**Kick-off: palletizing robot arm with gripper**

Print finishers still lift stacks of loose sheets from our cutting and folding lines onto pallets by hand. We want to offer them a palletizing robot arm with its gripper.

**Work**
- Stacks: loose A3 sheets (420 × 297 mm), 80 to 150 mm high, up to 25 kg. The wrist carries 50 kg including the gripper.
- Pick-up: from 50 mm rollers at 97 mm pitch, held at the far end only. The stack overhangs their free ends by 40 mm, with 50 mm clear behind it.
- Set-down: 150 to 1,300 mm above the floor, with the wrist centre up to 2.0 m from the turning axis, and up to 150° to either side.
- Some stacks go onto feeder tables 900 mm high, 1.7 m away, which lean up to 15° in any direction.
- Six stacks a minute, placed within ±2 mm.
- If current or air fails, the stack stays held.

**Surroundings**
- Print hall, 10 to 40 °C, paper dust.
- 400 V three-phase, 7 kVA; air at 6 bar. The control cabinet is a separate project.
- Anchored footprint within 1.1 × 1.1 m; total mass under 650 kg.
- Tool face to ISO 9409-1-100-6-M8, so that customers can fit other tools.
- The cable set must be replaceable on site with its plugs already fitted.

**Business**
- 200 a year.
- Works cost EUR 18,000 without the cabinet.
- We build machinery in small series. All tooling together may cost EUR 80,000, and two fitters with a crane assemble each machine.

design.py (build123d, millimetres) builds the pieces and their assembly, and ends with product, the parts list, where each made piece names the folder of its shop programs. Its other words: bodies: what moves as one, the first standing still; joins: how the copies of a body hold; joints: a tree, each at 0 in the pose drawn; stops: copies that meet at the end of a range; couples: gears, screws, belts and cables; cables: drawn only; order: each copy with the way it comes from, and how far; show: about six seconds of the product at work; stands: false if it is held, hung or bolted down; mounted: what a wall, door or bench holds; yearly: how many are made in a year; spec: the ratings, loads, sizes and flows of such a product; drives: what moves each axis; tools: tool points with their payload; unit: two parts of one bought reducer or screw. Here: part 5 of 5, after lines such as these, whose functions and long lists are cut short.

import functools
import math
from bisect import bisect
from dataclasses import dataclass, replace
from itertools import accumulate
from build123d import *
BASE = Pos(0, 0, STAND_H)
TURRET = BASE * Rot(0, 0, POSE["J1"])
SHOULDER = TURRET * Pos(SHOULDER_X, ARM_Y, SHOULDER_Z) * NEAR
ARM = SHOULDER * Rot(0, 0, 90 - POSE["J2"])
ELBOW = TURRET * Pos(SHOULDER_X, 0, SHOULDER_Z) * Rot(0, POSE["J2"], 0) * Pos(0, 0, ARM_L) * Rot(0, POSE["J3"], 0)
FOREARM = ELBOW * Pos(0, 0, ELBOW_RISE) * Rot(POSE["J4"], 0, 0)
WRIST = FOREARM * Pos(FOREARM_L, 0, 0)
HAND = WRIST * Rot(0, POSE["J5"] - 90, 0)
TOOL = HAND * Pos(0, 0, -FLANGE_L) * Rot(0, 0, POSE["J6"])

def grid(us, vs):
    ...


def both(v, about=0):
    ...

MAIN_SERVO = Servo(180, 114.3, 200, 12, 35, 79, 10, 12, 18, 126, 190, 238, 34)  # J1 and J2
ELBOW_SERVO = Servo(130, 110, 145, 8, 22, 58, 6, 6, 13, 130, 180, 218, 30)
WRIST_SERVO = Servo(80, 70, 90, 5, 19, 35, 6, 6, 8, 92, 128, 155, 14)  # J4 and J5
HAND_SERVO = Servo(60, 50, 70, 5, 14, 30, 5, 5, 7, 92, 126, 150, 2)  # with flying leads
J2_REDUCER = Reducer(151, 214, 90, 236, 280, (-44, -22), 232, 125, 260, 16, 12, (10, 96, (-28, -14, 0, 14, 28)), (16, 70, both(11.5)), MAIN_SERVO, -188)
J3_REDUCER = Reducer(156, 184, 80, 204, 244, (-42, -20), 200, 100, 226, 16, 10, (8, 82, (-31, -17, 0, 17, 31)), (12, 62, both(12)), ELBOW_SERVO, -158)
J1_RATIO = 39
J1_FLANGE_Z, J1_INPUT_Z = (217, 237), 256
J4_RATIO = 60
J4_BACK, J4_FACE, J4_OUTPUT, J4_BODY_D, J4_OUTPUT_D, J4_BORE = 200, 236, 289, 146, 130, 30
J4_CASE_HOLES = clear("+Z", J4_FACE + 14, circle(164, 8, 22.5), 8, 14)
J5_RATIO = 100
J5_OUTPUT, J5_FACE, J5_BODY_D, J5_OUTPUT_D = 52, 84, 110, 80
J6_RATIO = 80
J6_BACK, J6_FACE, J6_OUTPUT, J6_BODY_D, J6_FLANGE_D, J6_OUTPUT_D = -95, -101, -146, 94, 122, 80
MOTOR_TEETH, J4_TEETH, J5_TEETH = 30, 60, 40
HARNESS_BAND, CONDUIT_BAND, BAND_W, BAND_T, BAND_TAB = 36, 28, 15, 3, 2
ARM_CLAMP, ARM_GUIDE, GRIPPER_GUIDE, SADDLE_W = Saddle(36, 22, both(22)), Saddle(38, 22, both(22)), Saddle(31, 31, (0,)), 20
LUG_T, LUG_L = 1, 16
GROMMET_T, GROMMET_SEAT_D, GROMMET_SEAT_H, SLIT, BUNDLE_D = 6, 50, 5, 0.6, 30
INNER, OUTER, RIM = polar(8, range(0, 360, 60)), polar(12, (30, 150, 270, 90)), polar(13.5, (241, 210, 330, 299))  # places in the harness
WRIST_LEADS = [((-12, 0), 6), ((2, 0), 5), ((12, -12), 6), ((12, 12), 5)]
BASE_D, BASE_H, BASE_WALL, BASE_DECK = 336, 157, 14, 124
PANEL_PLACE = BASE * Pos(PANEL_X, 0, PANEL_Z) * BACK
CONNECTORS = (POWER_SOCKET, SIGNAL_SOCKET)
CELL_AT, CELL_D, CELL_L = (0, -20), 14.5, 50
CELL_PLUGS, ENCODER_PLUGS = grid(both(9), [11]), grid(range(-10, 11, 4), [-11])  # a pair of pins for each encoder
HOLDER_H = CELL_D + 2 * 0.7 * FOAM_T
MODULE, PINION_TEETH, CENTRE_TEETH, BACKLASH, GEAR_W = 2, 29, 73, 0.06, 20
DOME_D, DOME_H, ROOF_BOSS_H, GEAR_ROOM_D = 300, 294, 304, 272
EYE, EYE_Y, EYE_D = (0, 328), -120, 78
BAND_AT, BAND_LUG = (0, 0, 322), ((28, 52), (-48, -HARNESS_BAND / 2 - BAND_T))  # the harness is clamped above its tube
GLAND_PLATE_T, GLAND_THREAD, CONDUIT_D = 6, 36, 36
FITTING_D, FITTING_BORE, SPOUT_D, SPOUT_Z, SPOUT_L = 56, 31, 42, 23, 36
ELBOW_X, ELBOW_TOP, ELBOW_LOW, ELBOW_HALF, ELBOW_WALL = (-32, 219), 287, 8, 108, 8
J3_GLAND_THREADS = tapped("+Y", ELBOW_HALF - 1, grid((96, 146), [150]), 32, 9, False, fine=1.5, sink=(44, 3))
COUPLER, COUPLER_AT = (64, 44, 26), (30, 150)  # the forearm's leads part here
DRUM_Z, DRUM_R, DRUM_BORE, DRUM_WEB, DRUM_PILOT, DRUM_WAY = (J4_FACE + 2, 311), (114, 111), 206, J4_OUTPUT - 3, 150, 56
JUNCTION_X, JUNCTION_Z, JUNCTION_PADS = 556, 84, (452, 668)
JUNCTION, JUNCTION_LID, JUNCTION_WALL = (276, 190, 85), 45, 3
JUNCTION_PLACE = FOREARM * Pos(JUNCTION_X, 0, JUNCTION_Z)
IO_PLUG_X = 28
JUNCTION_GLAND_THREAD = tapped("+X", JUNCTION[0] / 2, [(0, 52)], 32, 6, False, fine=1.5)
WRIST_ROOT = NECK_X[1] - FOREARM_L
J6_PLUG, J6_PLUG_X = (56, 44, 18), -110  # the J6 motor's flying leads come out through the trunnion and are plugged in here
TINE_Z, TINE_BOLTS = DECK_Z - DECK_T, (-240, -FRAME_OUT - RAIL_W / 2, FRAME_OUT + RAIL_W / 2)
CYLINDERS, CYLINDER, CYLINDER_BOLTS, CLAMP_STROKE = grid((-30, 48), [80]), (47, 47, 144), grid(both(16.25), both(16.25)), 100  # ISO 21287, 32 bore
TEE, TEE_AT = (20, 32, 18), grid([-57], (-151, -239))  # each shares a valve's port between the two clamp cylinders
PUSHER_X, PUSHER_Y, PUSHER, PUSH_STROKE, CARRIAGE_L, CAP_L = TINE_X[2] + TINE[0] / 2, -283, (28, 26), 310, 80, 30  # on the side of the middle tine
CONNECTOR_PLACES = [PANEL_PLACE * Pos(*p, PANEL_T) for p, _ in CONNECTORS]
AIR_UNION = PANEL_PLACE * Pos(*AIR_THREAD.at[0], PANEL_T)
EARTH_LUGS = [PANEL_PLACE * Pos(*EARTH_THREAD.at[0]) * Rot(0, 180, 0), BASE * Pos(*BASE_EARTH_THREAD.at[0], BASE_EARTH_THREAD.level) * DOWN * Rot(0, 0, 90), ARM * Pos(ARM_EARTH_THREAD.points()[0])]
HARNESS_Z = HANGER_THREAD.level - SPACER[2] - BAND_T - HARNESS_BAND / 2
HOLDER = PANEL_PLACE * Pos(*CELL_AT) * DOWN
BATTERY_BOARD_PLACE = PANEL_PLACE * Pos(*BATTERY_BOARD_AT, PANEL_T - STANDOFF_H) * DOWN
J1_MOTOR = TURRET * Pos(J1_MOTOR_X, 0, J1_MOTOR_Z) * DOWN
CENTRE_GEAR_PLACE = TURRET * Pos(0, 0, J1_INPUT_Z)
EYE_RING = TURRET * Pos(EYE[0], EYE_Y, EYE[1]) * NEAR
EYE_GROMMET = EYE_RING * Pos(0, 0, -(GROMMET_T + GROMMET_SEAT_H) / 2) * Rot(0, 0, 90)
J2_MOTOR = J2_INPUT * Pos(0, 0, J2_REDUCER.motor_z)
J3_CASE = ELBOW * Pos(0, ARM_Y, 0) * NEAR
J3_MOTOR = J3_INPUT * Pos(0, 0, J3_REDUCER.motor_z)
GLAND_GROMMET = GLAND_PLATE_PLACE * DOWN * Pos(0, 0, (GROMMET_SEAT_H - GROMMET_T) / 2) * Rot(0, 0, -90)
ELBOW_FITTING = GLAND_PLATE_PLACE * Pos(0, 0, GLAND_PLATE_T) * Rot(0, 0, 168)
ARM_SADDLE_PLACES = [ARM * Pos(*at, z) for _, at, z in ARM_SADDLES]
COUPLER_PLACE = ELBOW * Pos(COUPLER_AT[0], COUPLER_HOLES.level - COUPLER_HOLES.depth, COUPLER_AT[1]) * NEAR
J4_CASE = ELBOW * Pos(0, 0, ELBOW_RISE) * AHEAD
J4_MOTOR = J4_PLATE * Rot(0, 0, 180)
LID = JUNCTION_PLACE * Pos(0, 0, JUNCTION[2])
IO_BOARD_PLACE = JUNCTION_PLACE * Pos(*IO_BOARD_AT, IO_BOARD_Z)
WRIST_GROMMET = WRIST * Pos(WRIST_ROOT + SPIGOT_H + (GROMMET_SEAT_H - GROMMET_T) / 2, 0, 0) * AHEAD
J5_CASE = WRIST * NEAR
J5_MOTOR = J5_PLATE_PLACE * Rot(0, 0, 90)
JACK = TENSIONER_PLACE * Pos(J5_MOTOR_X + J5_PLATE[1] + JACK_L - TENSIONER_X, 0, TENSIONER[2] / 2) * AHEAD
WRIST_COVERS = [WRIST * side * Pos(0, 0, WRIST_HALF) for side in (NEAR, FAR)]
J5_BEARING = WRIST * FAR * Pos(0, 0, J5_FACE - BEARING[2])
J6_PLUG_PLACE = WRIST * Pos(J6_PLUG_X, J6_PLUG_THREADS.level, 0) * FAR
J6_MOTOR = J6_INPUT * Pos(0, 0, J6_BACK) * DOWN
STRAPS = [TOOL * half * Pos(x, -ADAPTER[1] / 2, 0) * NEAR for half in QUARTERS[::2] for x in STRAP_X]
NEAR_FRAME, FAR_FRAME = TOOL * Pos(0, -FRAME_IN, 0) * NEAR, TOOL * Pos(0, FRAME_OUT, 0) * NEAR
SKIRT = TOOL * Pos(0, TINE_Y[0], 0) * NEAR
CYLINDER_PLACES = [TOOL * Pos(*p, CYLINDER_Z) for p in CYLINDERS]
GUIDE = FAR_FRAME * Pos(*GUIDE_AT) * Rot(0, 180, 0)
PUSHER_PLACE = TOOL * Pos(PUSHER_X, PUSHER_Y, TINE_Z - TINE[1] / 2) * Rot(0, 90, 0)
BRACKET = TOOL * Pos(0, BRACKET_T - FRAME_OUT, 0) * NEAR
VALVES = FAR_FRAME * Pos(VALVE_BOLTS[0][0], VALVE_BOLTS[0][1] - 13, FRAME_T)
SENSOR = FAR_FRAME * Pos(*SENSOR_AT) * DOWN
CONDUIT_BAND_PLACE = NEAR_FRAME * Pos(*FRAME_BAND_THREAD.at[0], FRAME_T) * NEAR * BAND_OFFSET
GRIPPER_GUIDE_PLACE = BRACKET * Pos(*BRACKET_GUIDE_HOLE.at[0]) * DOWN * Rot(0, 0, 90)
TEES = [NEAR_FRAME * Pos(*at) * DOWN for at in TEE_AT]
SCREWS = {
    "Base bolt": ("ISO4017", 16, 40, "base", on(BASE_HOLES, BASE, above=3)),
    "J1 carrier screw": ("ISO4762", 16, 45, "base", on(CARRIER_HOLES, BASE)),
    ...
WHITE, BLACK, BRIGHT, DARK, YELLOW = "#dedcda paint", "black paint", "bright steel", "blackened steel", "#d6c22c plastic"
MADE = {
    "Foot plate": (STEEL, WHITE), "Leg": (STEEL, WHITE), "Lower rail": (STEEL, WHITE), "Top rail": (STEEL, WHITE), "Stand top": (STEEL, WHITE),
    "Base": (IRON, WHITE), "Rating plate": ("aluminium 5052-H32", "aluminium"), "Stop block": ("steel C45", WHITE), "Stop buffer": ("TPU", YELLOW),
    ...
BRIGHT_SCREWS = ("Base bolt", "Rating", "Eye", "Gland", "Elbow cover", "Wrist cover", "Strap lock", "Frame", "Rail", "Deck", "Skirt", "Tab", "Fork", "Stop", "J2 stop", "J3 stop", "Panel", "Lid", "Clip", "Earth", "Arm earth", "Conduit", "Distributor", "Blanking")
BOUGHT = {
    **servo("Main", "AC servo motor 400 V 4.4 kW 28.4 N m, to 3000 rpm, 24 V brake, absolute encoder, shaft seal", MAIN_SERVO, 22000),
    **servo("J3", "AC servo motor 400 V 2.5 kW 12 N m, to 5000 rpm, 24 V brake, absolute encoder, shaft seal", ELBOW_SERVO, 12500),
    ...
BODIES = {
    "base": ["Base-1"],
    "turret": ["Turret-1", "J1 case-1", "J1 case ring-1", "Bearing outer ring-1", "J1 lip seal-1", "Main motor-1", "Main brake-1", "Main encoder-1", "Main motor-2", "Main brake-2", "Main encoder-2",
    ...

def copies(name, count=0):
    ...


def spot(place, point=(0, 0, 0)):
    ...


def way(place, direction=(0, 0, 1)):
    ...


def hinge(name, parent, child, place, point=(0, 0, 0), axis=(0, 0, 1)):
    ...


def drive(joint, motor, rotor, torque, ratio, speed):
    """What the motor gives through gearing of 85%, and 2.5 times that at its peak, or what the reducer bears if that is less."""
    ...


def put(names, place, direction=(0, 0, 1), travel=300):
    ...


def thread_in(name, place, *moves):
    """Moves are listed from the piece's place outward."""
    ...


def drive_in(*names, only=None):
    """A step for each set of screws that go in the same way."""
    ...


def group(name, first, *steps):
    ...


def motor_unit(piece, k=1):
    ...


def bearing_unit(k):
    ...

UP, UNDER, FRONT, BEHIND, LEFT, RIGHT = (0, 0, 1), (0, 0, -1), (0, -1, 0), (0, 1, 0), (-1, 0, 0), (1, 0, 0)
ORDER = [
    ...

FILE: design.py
    put("@turret", BASE), *drive_in("J1 case screw"), put("J1 lip seal-1", BASE, UP, 400), put(["Harness band-2", "Main motor ring-1"], BASE, UP, 400), *drive_in("Band screw"),
    group("J1 motor", motor_unit("Main"), put("J1 pinion-1", J1_MOTOR), put("Shaft washer-1", J1_MOTOR), *drive_in("Pinion screw")),
    put("@J1 motor", BASE, UP, 400), *drive_in("J1 motor screw"),
    group("J2 reducer", ["J2 case-1", "J2 carrier-1"], put("J2 case ring-1", SHOULDER, UNDER), put("J2 carrier ring-1", SHOULDER)),
    group("J2 motor", motor_unit("Main", 2), put("J2 input gear-1", J2_MOTOR), *drive_in("J2 input screw")),
    put("@J2 reducer", SHOULDER), *drive_in("J2 case screw"), put("Main motor ring-2", SHOULDER, UNDER), put("@J2 motor", SHOULDER, UNDER), *drive_in("J2 motor screw"),
    group("lower arm", "Lower arm-1", put(["Stop post-5", "Stop post-6", "Link dowel-2", "Link dowel-3"], ARM, UNDER), *drive_in("Arm stop screw"),
          thread_in("Arm conduit clamp-1", ARM, (0, 0, 18), (0, 30, 0), (-130, 0, 0), (0, 0, 150)), thread_in("Arm conduit guide-1", ARM, (110, 0, 0), (0, 0, 150)), *drive_in("Saddle screw"),
          put(["Grease plug-2", "Grease plug-3", "Earth lug-3"], ARM), *drive_in("Arm earth screw")),
    put("@lower arm", ARM), put(copies("Shoulder kidney plate", 3), ARM), *drive_in("J2 inner screw", "J2 outer screw"),
    group("J3 reducer", ["J3 case-1", "J3 carrier-1"], put("J3 case ring-1", J3_CASE, UNDER), put("J3 carrier ring-1", J3_CASE)),
    group("J3 motor", motor_unit("J3"), put("J3 input gear-1", J3_MOTOR), *drive_in("J3 input screw")),
    group("J4 reducer", ["J4 case-1", "J4 output-1", "J4 input-1"], put("J4 pulley-1", J4_CASE, UNDER), *drive_in("J4 pulley screw"), put(copies("Motor post", 4), J4_CASE, UNDER)),
    group("J4 motor", motor_unit("Wrist"), put("J4 motor plate-1", J4_MOTOR), *drive_in("J4 motor screw"), put("Motor pulley-1", J4_MOTOR), *drive_in("J4 set screw")),
    group("elbow", "Elbow housing-1", put("@J3 reducer", J3_CASE), *drive_in("J3 case screw"), put(["J3 motor ring-1", "Grease plug-7"], J3_CASE, UNDER), put("@J3 motor", J3_CASE, UNDER), *drive_in("J3 motor screw"),
          put("@J4 reducer", J4_CASE), *drive_in("J4 case screw"), thread_in("Forearm connector-1", ELBOW, (0, -60, 50), (-200, 0, 0)), *drive_in("Forearm connector screw"), put("@J4 motor", J4_CASE, UNDER, 400),
          {"put": ["J4 belt-1"], "in_place": "wound"},  # both belts are endless, and go over their pulleys while the motor plate is still loose
          *drive_in("Draw screw", "J4 plate screw"),
          put(["Stop post-3", "Stop post-4", "Grease plug-4"], J3_CASE), *drive_in("J3 stop screw"), put(["Stop sleeve-3", "Stop sleeve-4"], J3_CASE), put(["Split cable gland-1", "Split cable gland-2", "Belt port plug-1", "Grease plug-8"], J3_CASE, UNDER),
          put("Harness grommet-2", J3_CASE), put("Gland plate-1", J3_CASE), *drive_in("Gland plate screw"), put("Elbow conduit fitting-1", J3_CASE),
          group("elbow cover", "Elbow cover-1", put("Vent hood-1", J4_CASE, UNDER), *drive_in("Vent screw"), put("Elbow gasket-1", J4_CASE)), put("@elbow cover", J4_CASE, UNDER), *drive_in("Elbow cover screw")),
    put("@elbow", ARM, UNDER), put(copies("Elbow kidney plate", 3), ARM), *drive_in("J3 inner screw", "J3 outer screw"),
    group("drum", "J4 drum-1", put("Link dowel-4", J4_CASE, UNDER), put("Link dowel-5", J4_CASE)),
    put("@drum", J4_CASE), put("Drum clamp ring-1", J4_CASE), *drive_in("Drum screw"), put("Forearm-1", J4_CASE), *drive_in("Forearm screw"),
    group("J5 motor", motor_unit("Wrist", 2), put("J5 motor plate-1", J5_MOTOR), *drive_in("J5 motor screw"), put("Motor pulley-2", J5_MOTOR), *drive_in("J5 motor set screw")),
    group("J5 reducer", ["J5 case-1", "J5 output-1", "J5 input-1"], put("J5 pulley-1", J5_CASE), *drive_in("J5 input set screw")),
    group("tensioner", "Jack screw-1", put("Jack nut-1", JACK, UNDER), put("Tensioner-1", JACK, UNDER)),
    group("J6 drive", ["J6 case-1", "J6 output-1", "J6 wave generator-1"], put(motor_unit("J6"), HAND), *drive_in("J6 motor screw", "J6 input screw")),
    group("hand", "J6 housing-1", put("Wrist dowel-1", J5_CASE)), group("flange", "Tool flange-1", put("Wrist dowel-2", TOOL)),
    group("wrist", "Wrist body-1", put("Link dowel-6", WRIST, LEFT), put("@hand", WRIST, RIGHT), put("@J5 reducer", J5_CASE), put("J5 clamp ring-1", J5_BEARING), *drive_in("J5 case screw", "J5 output screw"),
          group("trunnion", "J5 trunnion-1", put(bearing_unit(2), J5_BEARING, UNDER), put("Trunnion spacer-1", J5_BEARING, UNDER)), put("@trunnion", J5_BEARING), *drive_in("Trunnion screw"), put("@J5 motor", J5_CASE), *drive_in("J5 plate screw"),
          put("@tensioner", J5_CASE), *drive_in("Tensioner screw"), {"put": ["J5 belt-1"], "in_place": "wound"},
          put("@J6 drive", HAND, UNDER), put("J6 sleeve-1", HAND, UNDER), *drive_in("Sleeve screw"), put("@flange", HAND, UNDER), *drive_in("Tool flange screw"),
          put("J6 connector-1", J6_PLUG_PLACE), *drive_in("J6 connector screw"),
          *(put(f"Wrist cover-{k + 1}", p) for k, p in enumerate(WRIST_COVERS)), *drive_in("Wrist cover screw"), put("Wrist grommet-1", WRIST, LEFT)),
    put("@wrist", WRIST, RIGHT),
    *({"put": copies("Wrist screw")[2 * k : 2 * k + 2], "path": [[60 * v for v in way(WRIST, LEFT)], [120 * v for v in way(WRIST, side)]]} for k, side in enumerate((BEHIND, UP, FRONT, UNDER))),
    put("Junction box-1", LID), *drive_in("Junction box screw"), put("IO board-1", LID), *drive_in("IO board screw"), put("Box fitting-1", LID, RIGHT, 60), put("Junction lid-1", LID), *drive_in("Lid screw"),
    put("@rear panel", PANEL_PLACE), *drive_in("Panel screw"),
    group("adapter", "Gripper adapter-1", put("Gripper dowel-1", TOOL), *drive_in("Blanking screw")), put("@adapter", TOOL, UNDER), *drive_in("Adapter screw"),
    group("coupling", "Coupling block-1", put(["Gripper dowel-2", "Link dowel-7"], TOOL), put("Top plate-1", TOOL, UNDER), *drive_in("Coupling screw")),
    group("far frame", "Far frame-1", put("Valve island-1", VALVES), *drive_in("Valve screw"), put("Load sensor-1", SENSOR), *drive_in("Sensor screw"),
          put("Guide rail-1", GUIDE), *drive_in("Guide screw"), put("Guide block-1", TOOL)),
    group("near frame", "Near frame-1", put(copies("Air distributor", 2), TOOL, BEHIND), *drive_in("Distributor screw")),
    group("pusher", "Tine-3", put(["Pusher cylinder-1", "Pusher carriage-1"], PUSHER_PLACE), *drive_in("Pusher screw"), put("Push bar-1", PUSHER_PLACE), *drive_in("Push bar screw")),
    group("fork", "Deck-1", put("@pusher", TOOL, UNDER), put([f"Tine-{k}" for k in (1, 2, 4, 5)], TOOL, UNDER), *drive_in("Deck screw"), put("Deck skirt-1", SKIRT), *drive_in("Skirt screw")),
    group("gripper", "Cylinder plate-1", *(put([f"Clamp cylinder-{k}", f"Clamp piston-{k}"], TOOL) for k in (1, 2)), *drive_in("Cylinder screw"),
          put("@far frame", TOOL, BEHIND), put("@near frame", TOOL, FRONT), put("Deck rail-1", TOOL, FRONT), put("Deck rail-2", TOOL, BEHIND), *drive_in("Rail long screw", "Rail screw"),
          put("@fork", TOOL, UNDER), *drive_in("Fork screw"), put("Conduit bracket-1", TOOL), *drive_in("Bracket screw"), put(["Cable gland-1", "Cable gland-2", "Conduit clip-1"], BRACKET), *drive_in("Clip screw"),
          put(copies("Gusset", 3), TOOL, FRONT), *drive_in("Gusset screw"), put("Push plate-1", TOOL, BEHIND, 400), *drive_in("Push plate screw"),
          group("clamp", "Clamp plate-1", put(copies("Clamp arm", 2), TOOL), put("Clamp yoke-1", TOOL), *drive_in("Yoke screw", "Clamp plate screw"), put("Clamp pad-1", TOOL, UNDER)),
          put("@clamp", TOOL, BEHIND, 500), *drive_in("Guide block screw", "Clamp arm screw"), put("Gripper conduit guide-1", TOOL, BEHIND, 60), put("Conduit band-1", TOOL, FRONT), *drive_in("Conduit screw", "Conduit guide screw"),
          put("@coupling", TOOL), *drive_in("Frame screw"), put(copies("Side tab", 2), NEAR_FRAME), *drive_in("Tab screw")),
    put("@gripper", TOOL, UNDER, 40), put(["Strap-1", "Strap-2"], STRAPS[0], travel=40), put(["Strap-3", "Strap-4"], STRAPS[2], travel=40), *drive_in("Strap screw", "Strap lock screw"),
]


# ---------------------------------------------------------------- Cables
def route(*points):
    """Points of a cable's way: body, place, point and, where it matters, direction."""
    spots = [Vector(spot(p[1], p[2])) for p in points]
    ways = [Vector(way(p[1], p[3])) if len(p) > 3 else ((spots[k + 1] - spots[k]).normalized() + (spots[k] - spots[k - 1]).normalized()).normalized() for k, p in enumerate(points)]
    return list(zip((p[0] for p in points), spots, ways))


def cable(d, finish, *points, lies=(0, 0)):
    """lies: its place in the harness, which it keeps from its second point to the last that it shares."""
    through, across = [], Vector(0, 1, 0)
    for (body, point, direction), given in zip(route(*points), points):
        across = Vector(way(given[1], RIGHT)) if given in GRIPS else across
        across = (across - direction * across.dot(direction)).normalized() if abs(across.dot(direction)) < 0.99 else direction.cross(Vector(1, 0, 0)).normalized()
        shift = across * lies[0] + direction.cross(across) * lies[1] if given in HARNESS else Vector()
        through.append([body, [round(v, 1) for v in point + shift], [round(v, 3) for v in direction]])
    return {"d": d, "finish": finish, "through": through}


def plugs(body, motor, m):
    return [(body, motor, point, LEFT) for point in (m.power_plug, m.encoder_plug)]


GRIPS = [("turret", EYE_GROMMET, (0, 0, GROMMET_T / 2), UP), ("elbow", GLAND_GROMMET, (0, 0, GROMMET_T / 2), UP)]
BASE_LOOP = [(-30, -70, 54), (56, -92, 42), (110, -20, 36), (84, 50, 40), (24, 40, 72)]  # a slack turn in the base: J1 twists 0.8 m of harness
RISER = [("base", BASE, (-134, 0, HARNESS_Z), RIGHT), ("base", BASE, (-104, 0, HARNESS_Z), RIGHT), *(("base", BASE, p) for p in BASE_LOOP), ("base", BASE, (0, 0, BASE_DECK + 10), UP),
         ("turret", TURRET, (0, 0, ROOF_BOSS_H), UP), ("turret", TURRET, (3, 0, BAND_AT[2] + BAND_W / 2), (1, 0, 3))]
TO_EYE = [("turret", TURRET, (8, -34, 368), FRONT), ("turret", TURRET, (EYE[0], -88, EYE[1]), FRONT), GRIPS[0]]
SHOULDER_LOOP = [("turret", EYE_RING, (0, 0, 26), UP), ("turret", TURRET, (36, -216, 314)), ("turret", TURRET, (112, -262, 312)), ("turret", ARM, (26, 128, 130)), ("lower arm", ARM, (50, 42, 116)),
                 ("lower arm", ARM, (112, -36, 64)), ("lower arm", ARM_SADDLE_PLACES[0], (SADDLE_W / 2, 0, ARM_CLAMP.rise), RIGHT)]
SERVICE_LOOP = [("lower arm", ARM, (275, 10, 50)), ("lower arm", ARM, (345, 76, 56), RIGHT), ("lower arm", ARM, (415, 14, 58))]  # sleeved; it pays out as the elbow's conduit slides in its guide
ELBOW_LOOP = [("lower arm", ARM_SADDLE_PLACES[1], (-140, 0, ARM_GUIDE.rise), RIGHT), ("lower arm", ARM_SADDLE_PLACES[1], ARM_GUIDE.middle, RIGHT), ("lower arm", ARM, (702, -30, 64)), ("lower arm", ARM, (786, -39, 98)),
              ("elbow", ELBOW, (-39, -226, 120)), ("elbow", ELBOW, (-31, -176, 190)), ("elbow", ELBOW_FITTING, (SPOUT_L, 0, SPOUT_Z), LEFT)]
THROUGH_J4 = [("elbow", ELBOW, (104, 24, 146)), ("elbow", J4_CASE, (0, 0, 160), UP), ("forearm", FOREARM, (DRUM_Z[1], 0, 0), RIGHT)]
TO_WRIST = [("forearm", WRIST, (WRIST_ROOT - 90, 0, 0), RIGHT)]
TO_ARM = [*RISER, *TO_EYE, *SHOULDER_LOOP]
TO_ELBOW = [*TO_ARM, *SERVICE_LOOP, *ELBOW_LOOP, ("elbow", ELBOW_FITTING, (7, 0, SPOUT_Z - 7)), GRIPS[1]]
HARNESS = [*TO_ELBOW, *THROUGH_J4, *TO_WRIST]
BOX_OUT = ("forearm", JUNCTION_PLACE, (JUNCTION[0] / 2 - 10, *JUNCTION_GLAND_THREAD.at[0]), RIGHT)
WRIST_LOOP = [("forearm", JUNCTION_PLACE, (JUNCTION[0] / 2 + 32, *JUNCTION_GLAND_THREAD.at[0]), RIGHT), ("forearm", FOREARM, (802, 0, 152)), ("forearm", FOREARM, (916, 0, 187)), ("forearm", FOREARM, (1016, -26, 156)),
              ("forearm", WRIST, (-106, -50, 70)), ("forearm", WRIST, (-102, -50, -70)), ("tool", TOOL, (-156, -54, 13)), ("tool", TOOL, (-236, -66, -66)), ("tool", TOOL, (-281, -82, -147)), ("tool", GRIPPER_GUIDE_PLACE, GRIPPER_GUIDE.middle, RIGHT)]
# The conduit slides in its guide, and this loop pays out what the wrist asks
GRIPPER_LOOP = [("tool", TOOL, (-274, -104, -296)), ("tool", TOOL, (-271, -150, -314), FRONT), ("tool", TOOL, (-262, -212, -240), UP), ("tool", TOOL, (-248, -210, -104)), ("tool", TOOL, (-160, -182, -37)), ("tool", TOOL, (-86, -150, -97)),
                ("tool", CONDUIT_BAND_PLACE, (0, 0, 0), UP), ("tool", TOOL, (-94, -148, -262), (-1, -1, -4))]
VALVE_LOOP = [("tool", TOOL, (-148, -160, -304), LEFT), ("tool", TOOL, (-178, -128, -272)), ("tool", TOOL, (-128, -70, -204), (2, 4, 3))]
POWER_IN, SIGNAL_IN = ([("base", place, (x, y * length / 70, -14), UNDER) for y, x in grid((15, 5, -5, -15), both(7))] for place, (_, length) in zip(CONNECTOR_PLACES, CONNECTORS))
TO_GRIPPER = [BOX_OUT, *WRIST_LOOP, *GRIPPER_LOOP, *VALVE_LOOP]
J1_PLUGS, J2_PLUGS, J3_PLUGS = plugs("turret", J1_MOTOR, MAIN_SERVO), plugs("turret", J2_MOTOR, MAIN_SERVO), plugs("elbow", J3_MOTOR, ELBOW_SERVO)
J4_PLUGS, J5_PLUGS = plugs("elbow", J4_MOTOR, WRIST_SERVO), plugs("forearm", J5_MOTOR, WRIST_SERVO)
LEAD, HOSE, CONDUIT = "black rubber", "black plastic", "black plastic"


def through_gland(k):
    x, z = J3_GLAND_THREADS.at[k]
    return [("elbow", ELBOW, (70 + 10 * k, -64, 180)), ("elbow", ELBOW, (x, 40, z), BEHIND), ("elbow", ELBOW, (x, ELBOW_HALF + 18, z), BEHIND)]


def coupled(k, end):
    """A contact of the forearm connector: the arm's harness arrives at end -1, and the forearm's leads leave at end 1."""
    return ("elbow", COUPLER_PLACE, (18 * end, 8 * k - 16, COUPLER[2]), (0, 0, end))


def into_wrist(k):
    return [coupled(k, 1), *THROUGH_J4, *TO_WRIST, ("forearm", WRIST_GROMMET, (*WRIST_LEADS[k][0], GROMMET_T / 2), UP)]


def j6_contact(z, end):
    return ("forearm", J6_PLUG_PLACE, (end * J6_PLUG[0] / 2, -z, J6_PLUG[2] / 2), RIGHT)


def round_wrist(z):
    """Past the J5 motor and along the far cheek."""
    return [("forearm", WRIST, (-312, 24, 2 * z)), ("forearm", WRIST, (-287, 72, 3 * z)), ("forearm", WRIST, (-250, 106, 3 * z), RIGHT), j6_contact(z, -1)]


def into_hand(z):
    return [j6_contact(z, 1), ("forearm", WRIST, (-30, 112, z), RIGHT), ("hand", HAND, (0, 84, z), FRONT)]


def into_box(y):
    return [("forearm", FOREARM, (490, y, 0), RIGHT), ("forearm", FOREARM, (JUNCTION_X, y, 62), UP), ("forearm", JUNCTION_PLACE, (0, y, 22), UP)]


def valve(y, z):
    return ("tool", VALVES, (-35, y, z), LEFT)


def on_pusher(y):
    """Both ports and the reed switches' lead lie at its front end, under the slot in the deck."""
    return ("tool", PUSHER_PLACE, (-PUSHER[0] / 2, y - PUSHER_Y, PUSHER[1] / 2), RIGHT)


CABLES = [
    cable(9, LEAD, POWER_IN[0], *RISER, ("turret", TURRET, (40, 20, 380)), ("turret", TURRET, (58, 6, 420)), J1_PLUGS[0], lies=RIM[1]),
    cable(5, LEAD, SIGNAL_IN[0], *RISER, ("turret", TURRET, (60, -24, 420)), ("turret", TURRET, (46, -8, 525)), J1_PLUGS[1], lies=RIM[0]),
    cable(9, LEAD, POWER_IN[1], *RISER, ("turret", TURRET, (24, 50, 380)), ("turret", TURRET, (70, 130, 460)), J2_PLUGS[0], lies=RIM[2]),
    cable(5, LEAD, SIGNAL_IN[1], *RISER, ("turret", TURRET, (34, 70, 370)), ("turret", TURRET, (80, 230, 460)), J2_PLUGS[1], lies=RIM[3]),
    cable(8, LEAD, POWER_IN[2], *TO_ELBOW, *through_gland(0), ("elbow", ELBOW, (70, 166, 160)), ("elbow", ELBOW, (14, 134, 140)), J3_PLUGS[0]),
    cable(5, LEAD, SIGNAL_IN[2], *TO_ELBOW, *through_gland(1), ("elbow", ELBOW, (100, 204, 160)), ("elbow", ELBOW, (20, 217, 130)), J3_PLUGS[1], lies=OUTER[0]),
    cable(6, LEAD, POWER_IN[3], *TO_ELBOW, J4_PLUGS[0], lies=INNER[0]),
    cable(5, LEAD, SIGNAL_IN[3], *TO_ELBOW, J4_PLUGS[1], lies=OUTER[1]),
    *(cable(d, LEAD, start, *TO_ELBOW, coupled(k, -1), lies=at)
      for k, (d, start, at) in enumerate(((6, POWER_IN[4], INNER[1]), (5, SIGNAL_IN[4], INNER[2]), (6, POWER_IN[5], INNER[3]), (5, SIGNAL_IN[5], INNER[4]), (5, SIGNAL_IN[6], OUTER[2])))),
    cable(6, LEAD, *into_wrist(0), J5_PLUGS[0], lies=INNER[1]),
    cable(5, LEAD, *into_wrist(1), ("forearm", WRIST, (-310, 20, 0)), ("forearm", WRIST, (-294, 48, 0)), J5_PLUGS[1], lies=INNER[2]),
    cable(6, LEAD, *into_wrist(2), *round_wrist(-10), lies=INNER[3]),
    cable(5, LEAD, *into_wrist(3), *round_wrist(8), lies=INNER[4]),
    cable(6, LEAD, *into_hand(-10), ("hand", HAND, (0, HAND_SERVO.power_plug[0], -20), FRONT)),
    cable(5, LEAD, *into_hand(8), ("hand", HAND, (0, 52, 8), FRONT), ("hand", HAND, (0, 34.5, 26), UP), ("hand", HAND, (0, HAND_SERVO.encoder_plug[0], 43), FRONT)),
    cable(5, LEAD, coupled(4, 1), *THROUGH_J4, *into_box(-3.5), ("forearm", IO_BOARD_PLACE, (-IO_PLUG_X, 0, 12), UNDER), lies=OUTER[2]),
    cable(6, HOSE, ("base", AIR_UNION, (0, 0, -6), UNDER), *TO_ELBOW, *THROUGH_J4, *into_box(3.5), ("forearm", JUNCTION_PLACE, (40, 14, 56), RIGHT), *TO_GRIPPER, ("tool", VALVES, (-35, 0, 14), RIGHT), lies=INNER[5]),
    cable(6, LEAD, ("forearm", IO_BOARD_PLACE, (IO_PLUG_X, 0, 12), UP), *TO_GRIPPER, ("tool", VALVES, (-33, 10, 42), RIGHT)),
    cable(CONDUIT_D, CONDUIT, *SHOULDER_LOOP),
    cable(CONDUIT_D, CONDUIT, *ELBOW_LOOP),
    cable(BUNDLE_D + 1, CONDUIT, SHOULDER_LOOP[-1], *SERVICE_LOOP, ELBOW_LOOP[0]),
    cable(CONDUIT_BAND, CONDUIT, *WRIST_LOOP, *GRIPPER_LOOP),
    cable(16, CONDUIT, GRIPPER_LOOP[-1], *VALVE_LOOP),
    # Earth bonds, cells and encoder back-up
    cable(4, "green plastic", POWER_IN[7], ("base", PANEL_PLACE, (10, -14, -44)), ("base", PANEL_PLACE, (60, -12, -20)), ("base", EARTH_LUGS[0], (0, LUG_L, 3), FRONT)),
    cable(4, "green plastic", POWER_IN[6], ("base", BASE, (-190, 10, 92)), ("base", BASE, (-150, -4, 104)), ("base", EARTH_LUGS[1], (0, LUG_L - 2, 5), (0, -1, -1))),
    cable(4, "green plastic", POWER_IN[6], *TO_ARM, *SERVICE_LOOP[:2], ("lower arm", ARM, (560, 50, 50), RIGHT), ("lower arm", ARM, (690, 40, 48)), ("lower arm", EARTH_LUGS[2], (0, LUG_L, 3), FRONT), lies=OUTER[3]),
    *(cable(2, "red plastic", ("base", HOLDER, (x, -CELL_L / 2, HOLDER_H / 2), FRONT), ("base", HOLDER, (1.4 * x, -35, 20)), ("base", BATTERY_BOARD_PLACE, (*plug, 8), UNDER)) for x, plug in zip(both(7.5), CELL_PLUGS)),
    *(cable(2, "red plastic", ("base", BATTERY_BOARD_PLACE, (*plug, 8), UP), ("base", PANEL_PLACE, (22, 40 - 3 * k, -34)), (*SIGNAL_IN[k][:3], UP)) for k, plug in enumerate(ENCODER_PLUGS)),
    # Hoses to the cylinders, and the sensors' leads
    *(cable(4, HOSE, valve(y, 8), ("tool", TOOL, (-112, 70, -168)), ("tool", tee, (0, 0, TEE[2]), UNDER)) for y, tee in zip((-7, -14), TEES)),

    *(cable(4, HOSE, ("tool", tee, (TEE[0] / 2, v, TEE[2] / 2), RIGHT), ("tool", place, (0, -CYLINDER[1] / 2, z), BEHIND))
      for tee, z in zip(TEES, (CYLINDER[2] - 8, 8)) for v, place in zip(both(8), CYLINDER_PLACES)),
    cable(6, HOSE, valve(7, 22), ("tool", TOOL, (-170, 30, -142)), ("tool", TOOL, (-228, 10, -190)), ("tool", TOOL, (-150, 66, -260)), on_pusher(82)),
    cable(6, HOSE, valve(14, 22), ("tool", TOOL, (-124, 96, -190), UNDER), on_pusher(98)),
    cable(3, LEAD, ("tool", VALVES, (-26, -10, 52), UP), ("tool", TOOL, (-100, 40, -200), UNDER), on_pusher(64)),
    cable(3, LEAD, ("tool", VALVES, (-20, -10, 52), UP), ("tool", TOOL, (-76, 44, -220), UNDER), ("tool", TOOL, (-62, 116, -304), BEHIND), ("tool", TOOL, (-40, 136, -302), RIGHT), ("tool", SENSOR, (-7, 0, 11), RIGHT)),
    *(cable(3, LEAD, ("tool", VALVES, (-14, 10, 52), UP), ("tool", TOOL, (-56, -10, -120)), ("tool", TOOL, (x + 6, -20, -170)), ("tool", place, (12, -CYLINDER[1] / 2, 104), BEHIND)) for (x, _), place in zip(CYLINDERS, CYLINDER_PLACES)),
]

LOAD_AT = (-80, 300, TINE_Z)
# Ranges and speeds are those of the bare arm. With this gripper and its conduit the soft limits are -100 to 100 on J5 and -180 to 180 on J6.
# With a stack on the tines the tool is kept to 8 m/s2, which is 100 degrees a second on J1 at full reach: J5 then bears 275 N m, the J6 bearing 220 N m,
# and the clamp holds the stack twice over.
product = {
    "name": "Six-axis palletizing robot with fork gripper",
    "yearly": 200,
    "pieces": {
        **{name: {"folder": name.lower().replace(" ", "_"), "material": material, "finish": finish} for name, (material, finish) in MADE.items()},
        **BOUGHT,
        **{name: {"bought": f"{s[0]} M{s[1]}x{s[2]}", "finish": "zinc steel" if name.startswith(BRIGHT_SCREWS) else DARK} for name, s in SCREWS.items()},
    },
    "bodies": {body: [*pieces, *(copy for name, s in SCREWS.items() if s[3] == body for copy in copies(name))] for body, pieces in BODIES.items()},
    "joins": [
        # MIG fillet welds
        *([f"Leg-{k}", other, "weld"] for k in (1, 2, 3, 4) for other in ("Stand top-1", f"Foot plate-{k}", *(f"{rail} rail-{j}" for rail in ("Lower", "Top") for j in (k, (k - 2) % 4 + 1)))),
        ["Base dowel-1", "Stand top-1", "press"], ["Diamond pin-1", "Stand top-1", "press"], ["J1 stop pin-1", "Turret-1", "press"],
        *([dowel, piece, "press"] for dowel, piece in zip(copies("Link dowel", 7), ("Base-1", "Lower arm-1", "Lower arm-1", "J4 drum-1", "J4 drum-1", "Wrist body-1", "Coupling block-1"))),
        ["Wrist dowel-1", "J6 housing-1", "press"], ["Wrist dowel-2", "Tool flange-1", "press"], *([bush, "Cable tube-1", "glue"] for bush in copies("Tube bush", 2)),
        *([standoff, "Connector panel-1", "press"] for standoff in copies("Standoff", 4)),
        ["Cable tube-1", "Base-1", "press"], ["J1 lip seal-1", "Turret-1", "press"],
        ["Bearing inner ring-1", "Centre gear-1", "press"], ["Bearing inner ring-2", "J5 trunnion-1", "press"],
        *([sleeve, stop, "press"] for sleeve, stop in zip(copies("Stop sleeve", 4), copies("Stop post", 4))),
        ["Gripper dowel-1", "Gripper adapter-1", "press"], ["Gripper dowel-2", "Coupling block-1", "press"],
        ["Battery pad-1", "Battery holder-1", "glue"], ["Battery pad-2", "Connector panel-1", "glue"], ["Elbow gasket-1", "Elbow cover-1", "glue"], ["Clamp pad-1", "Clamp plate-1", "glue"],
    ],
    "joints": [
        hinge("J1", "base", "turret", BASE, (0, 0, J1_FLANGE_Z[0])),
        hinge("J2", "turret", "lower arm", SHOULDER, (0, 0, -20), UNDER),
        hinge("J3", "lower arm", "elbow", J3_CASE, (0, 0, -20), UNDER),
        hinge("J4", "elbow", "forearm", J4_CASE, (0, 0, J4_CASE_HOLES.level)),
        hinge("J5", "forearm", "hand", WRIST, axis=BEHIND),
        hinge("J6", "hand", "tool", HAND, (0, 0, J6_OUTPUT + 10)),
        hinge("J1 centre", "turret", "J1 centre", CENTRE_GEAR_PLACE),
        hinge("J1 rotor", "turret", "J1 rotor", J1_MOTOR, axis=UNDER),
        hinge("J2 rotor", "turret", "J2 rotor", J2_MOTOR, axis=UNDER),
        hinge("J3 rotor", "elbow", "J3 rotor", J3_MOTOR, axis=UNDER),
        hinge("J4 input", "elbow", "J4 input", J4_CASE, (0, 0, J4_BACK)),
        hinge("J4 rotor", "elbow", "J4 rotor", J4_MOTOR),
        hinge("J5 input", "forearm", "J5 input", J5_CASE, (0, 0, J5_FACE), UNDER),
        hinge("J5 rotor", "forearm", "J5 rotor", J5_MOTOR, axis=UNDER),
        hinge("J6 rotor", "hand", "J6 rotor", J6_MOTOR, axis=UNDER),
        {"name": "clamp", "type": "slide", "on": "tool", "moves": "clamp", "at": spot(CYLINDER_PLACES[0], (0, 0, CYLINDER[2] / 2)), "axis": way(TOOL), "range": [0, CLAMP_STROKE]},
        {"name": "pusher", "type": "slide", "on": "tool", "moves": "pusher", "at": spot(PUSHER_PLACE, (0, CAP_L + CARRIAGE_L / 2, PUSHER[1] / 2)), "axis": way(TOOL, BEHIND), "range": [0, PUSH_STROKE]},
    ],
    "stops": [
        *({"joint": "clamp", "at": end, "between": ["Clamp piston-1", "Clamp cylinder-1"]} for end in (0, CLAMP_STROKE)),
        *({"joint": "pusher", "at": end, "between": ["Pusher carriage-1", "Pusher cylinder-1"]} for end in (0, PUSH_STROKE)),
    ],
    "couples": [
        {"follows": "J1 centre", "drive": "J1", "ratio": J1_RATIO, "between": ["J1 input-1", "J1 carrier-1"], "unit": True},
        {"follows": "J1 rotor", "drive": "J1 centre", "ratio": -CENTRE_TEETH / PINION_TEETH, "between": ["J1 pinion-1", "Centre gear-1"]},
        {"follows": "J2 rotor", "drive": "J2", "ratio": J2_REDUCER.ratio, "between": ["J2 input gear-1", "J2 carrier-1"], "unit": True},
        {"follows": "J3 rotor", "drive": "J3", "ratio": -J3_REDUCER.ratio, "between": ["J3 input gear-1", "J3 carrier-1"], "unit": True},
        {"follows": "J4 input", "drive": "J4", "ratio": -J4_RATIO, "between": ["J4 input-1", "J4 output-1"], "unit": True},
        {"follows": "J4 rotor", "drive": "J4 input", "between": ["Motor pulley-1", "J4 pulley-1"], "belt": "J4 belt-1"},
        {"follows": "J5 input", "drive": "J5", "ratio": -J5_RATIO, "between": ["J5 input-1", "J5 output-1"], "unit": True},
        {"follows": "J5 rotor", "drive": "J5 input", "between": ["Motor pulley-2", "J5 pulley-1"], "belt": "J5 belt-1"},
        {"follows": "J6 rotor", "drive": "J6", "ratio": -J6_RATIO, "between": ["J6 wave generator-1", "J6 output-1"], "unit": True},
    ],
    "drives": [
        drive("J1", "Main motor-1", "Main rotor-1", 28.4, J1_RATIO * CENTRE_TEETH / PINION_TEETH, 172),
        drive("J2", "Main motor-2", "Main rotor-2", 28.4, J2_REDUCER.ratio, 119),
        drive("J3", "J3 motor-1", "J3 rotor-1", 12, J3_REDUCER.ratio, 186),
        drive("J4", "Wrist motor-1", "Wrist rotor-1", 3.2, J4_RATIO * J4_TEETH / MOTOR_TEETH, 255),
        drive("J5", "Wrist motor-2", "Wrist rotor-2", 3.2, J5_RATIO * J5_TEETH / MOTOR_TEETH, 254),
        drive("J6", "J6 motor-1", "J6 rotor-1", 1.91, J6_RATIO, 366),
        {"joint": "clamp", "by": ["Clamp cylinder-1", "Clamp piston-1"], "rated": 830, "peak": 965, "speed": 300, "brake": False},
        {"joint": "pusher", "by": ["Pusher cylinder-1", "Pusher carriage-1"], "rated": 160, "peak": 188, "speed": 500, "brake": False},
    ],
    "tools": [{"on": "Tine-3", "at": spot(TOOL, LOAD_AT), "payload_kg": 25}],
    # Electrics: the cabinet's six servo drives (400 V three-phase, 7 kVA, with their fuses) feed the motors through the power connector, each by its own cable with
    # earth and a 24 V brake pair: J1 and J2 2.5 mm2 for 16.5 A (40 A peak), J3 1.5 mm2 for 9 A (23 A peak), J4 to J6 0.75 mm2 for 3 A (8 A peak); brakes 24 V 4 A in all.
    # The nine phases of J1 to J3 take the 40 A contacts, and those of J4 to J6 and the six brake pairs 21 of the 10 A ones. The harness is made up of torsion-proof
    # thin-wall ETFE cores (2.5, 2.0 and 1.5 across) in braided sleeves. Its plugs pass the castings' ways one after the other, and the grommets and glands close round it.
    # Panel, base and lower arm have earth screws of their own, with 4 mm2 bonds; each other link is earthed through the bare flange of its motor. The signal connector
    # carries a 5 V 0.2 A serial link to each absolute encoder, and the 24 V 1 A rail with the gripper's signals. Two 3.6 V cells back the encoders up: a pair from the
    # battery board joins each encoder's cable behind the connector. The IO board in the junction box fuses the 24 V rail and passes it to the two valves, the pressure
    # switch, the cylinders' reed switches and the load sensor. Air comes at 6 bar through the union; without current the clamp is shut and the pusher home.
    # The cabinet's two-channel stop circuit cuts the drives and drops the brakes.
    "cables": CABLES,
    "order": ORDER,
    "show": [
        {"move": {"J1": -55, "J2": 85, "J3": -48, "J4": -3, "J5": -37, "clamp": CLAMP_STROKE}, "seconds": 1.4},
        {"move": {"J1": -42, "J2": 100, "J3": -58, "J5": -42, "J6": -13}, "seconds": 0.6},
        {"move": {"clamp": 20}, "seconds": 0.3},
        {"move": {"J1": 20, "J2": 65, "J3": -65, "J4": 8, "J5": 0, "J6": 40}, "seconds": 1.4},
        {"move": {"J1": 80, "J2": 118, "J3": -72, "J4": -3, "J5": -46, "J6": -90}, "seconds": 1.5},
        {"move": {"clamp": CLAMP_STROKE}, "seconds": 0.2},
        {"move": {"pusher": PUSH_STROKE}, "seconds": 0.6},
        {"move": {"J1": 0, "J2": 0, "J3": 0, "J4": 0, "J5": 0, "J6": 0, "pusher": 0, "clamp": 0}, "seconds": 1.6},
    ],
    "stands": False,
    "mounted": copies("Foot plate", 4),
    "spec": {"grams": 575000, "volts": 400, "watts": 7000, "mates": [["Tool flange-1", "PCD 100"]],  # the mass is an estimate: arm 435 kg, stand 115 kg, gripper 24 kg
             "flows": [{"of": "air", "bar": 6, "in": spot(AIR_UNION, (0, 0, 14)), "out": spot(VALVES, (-36, 0, 14)), "bore": 4}]},
}
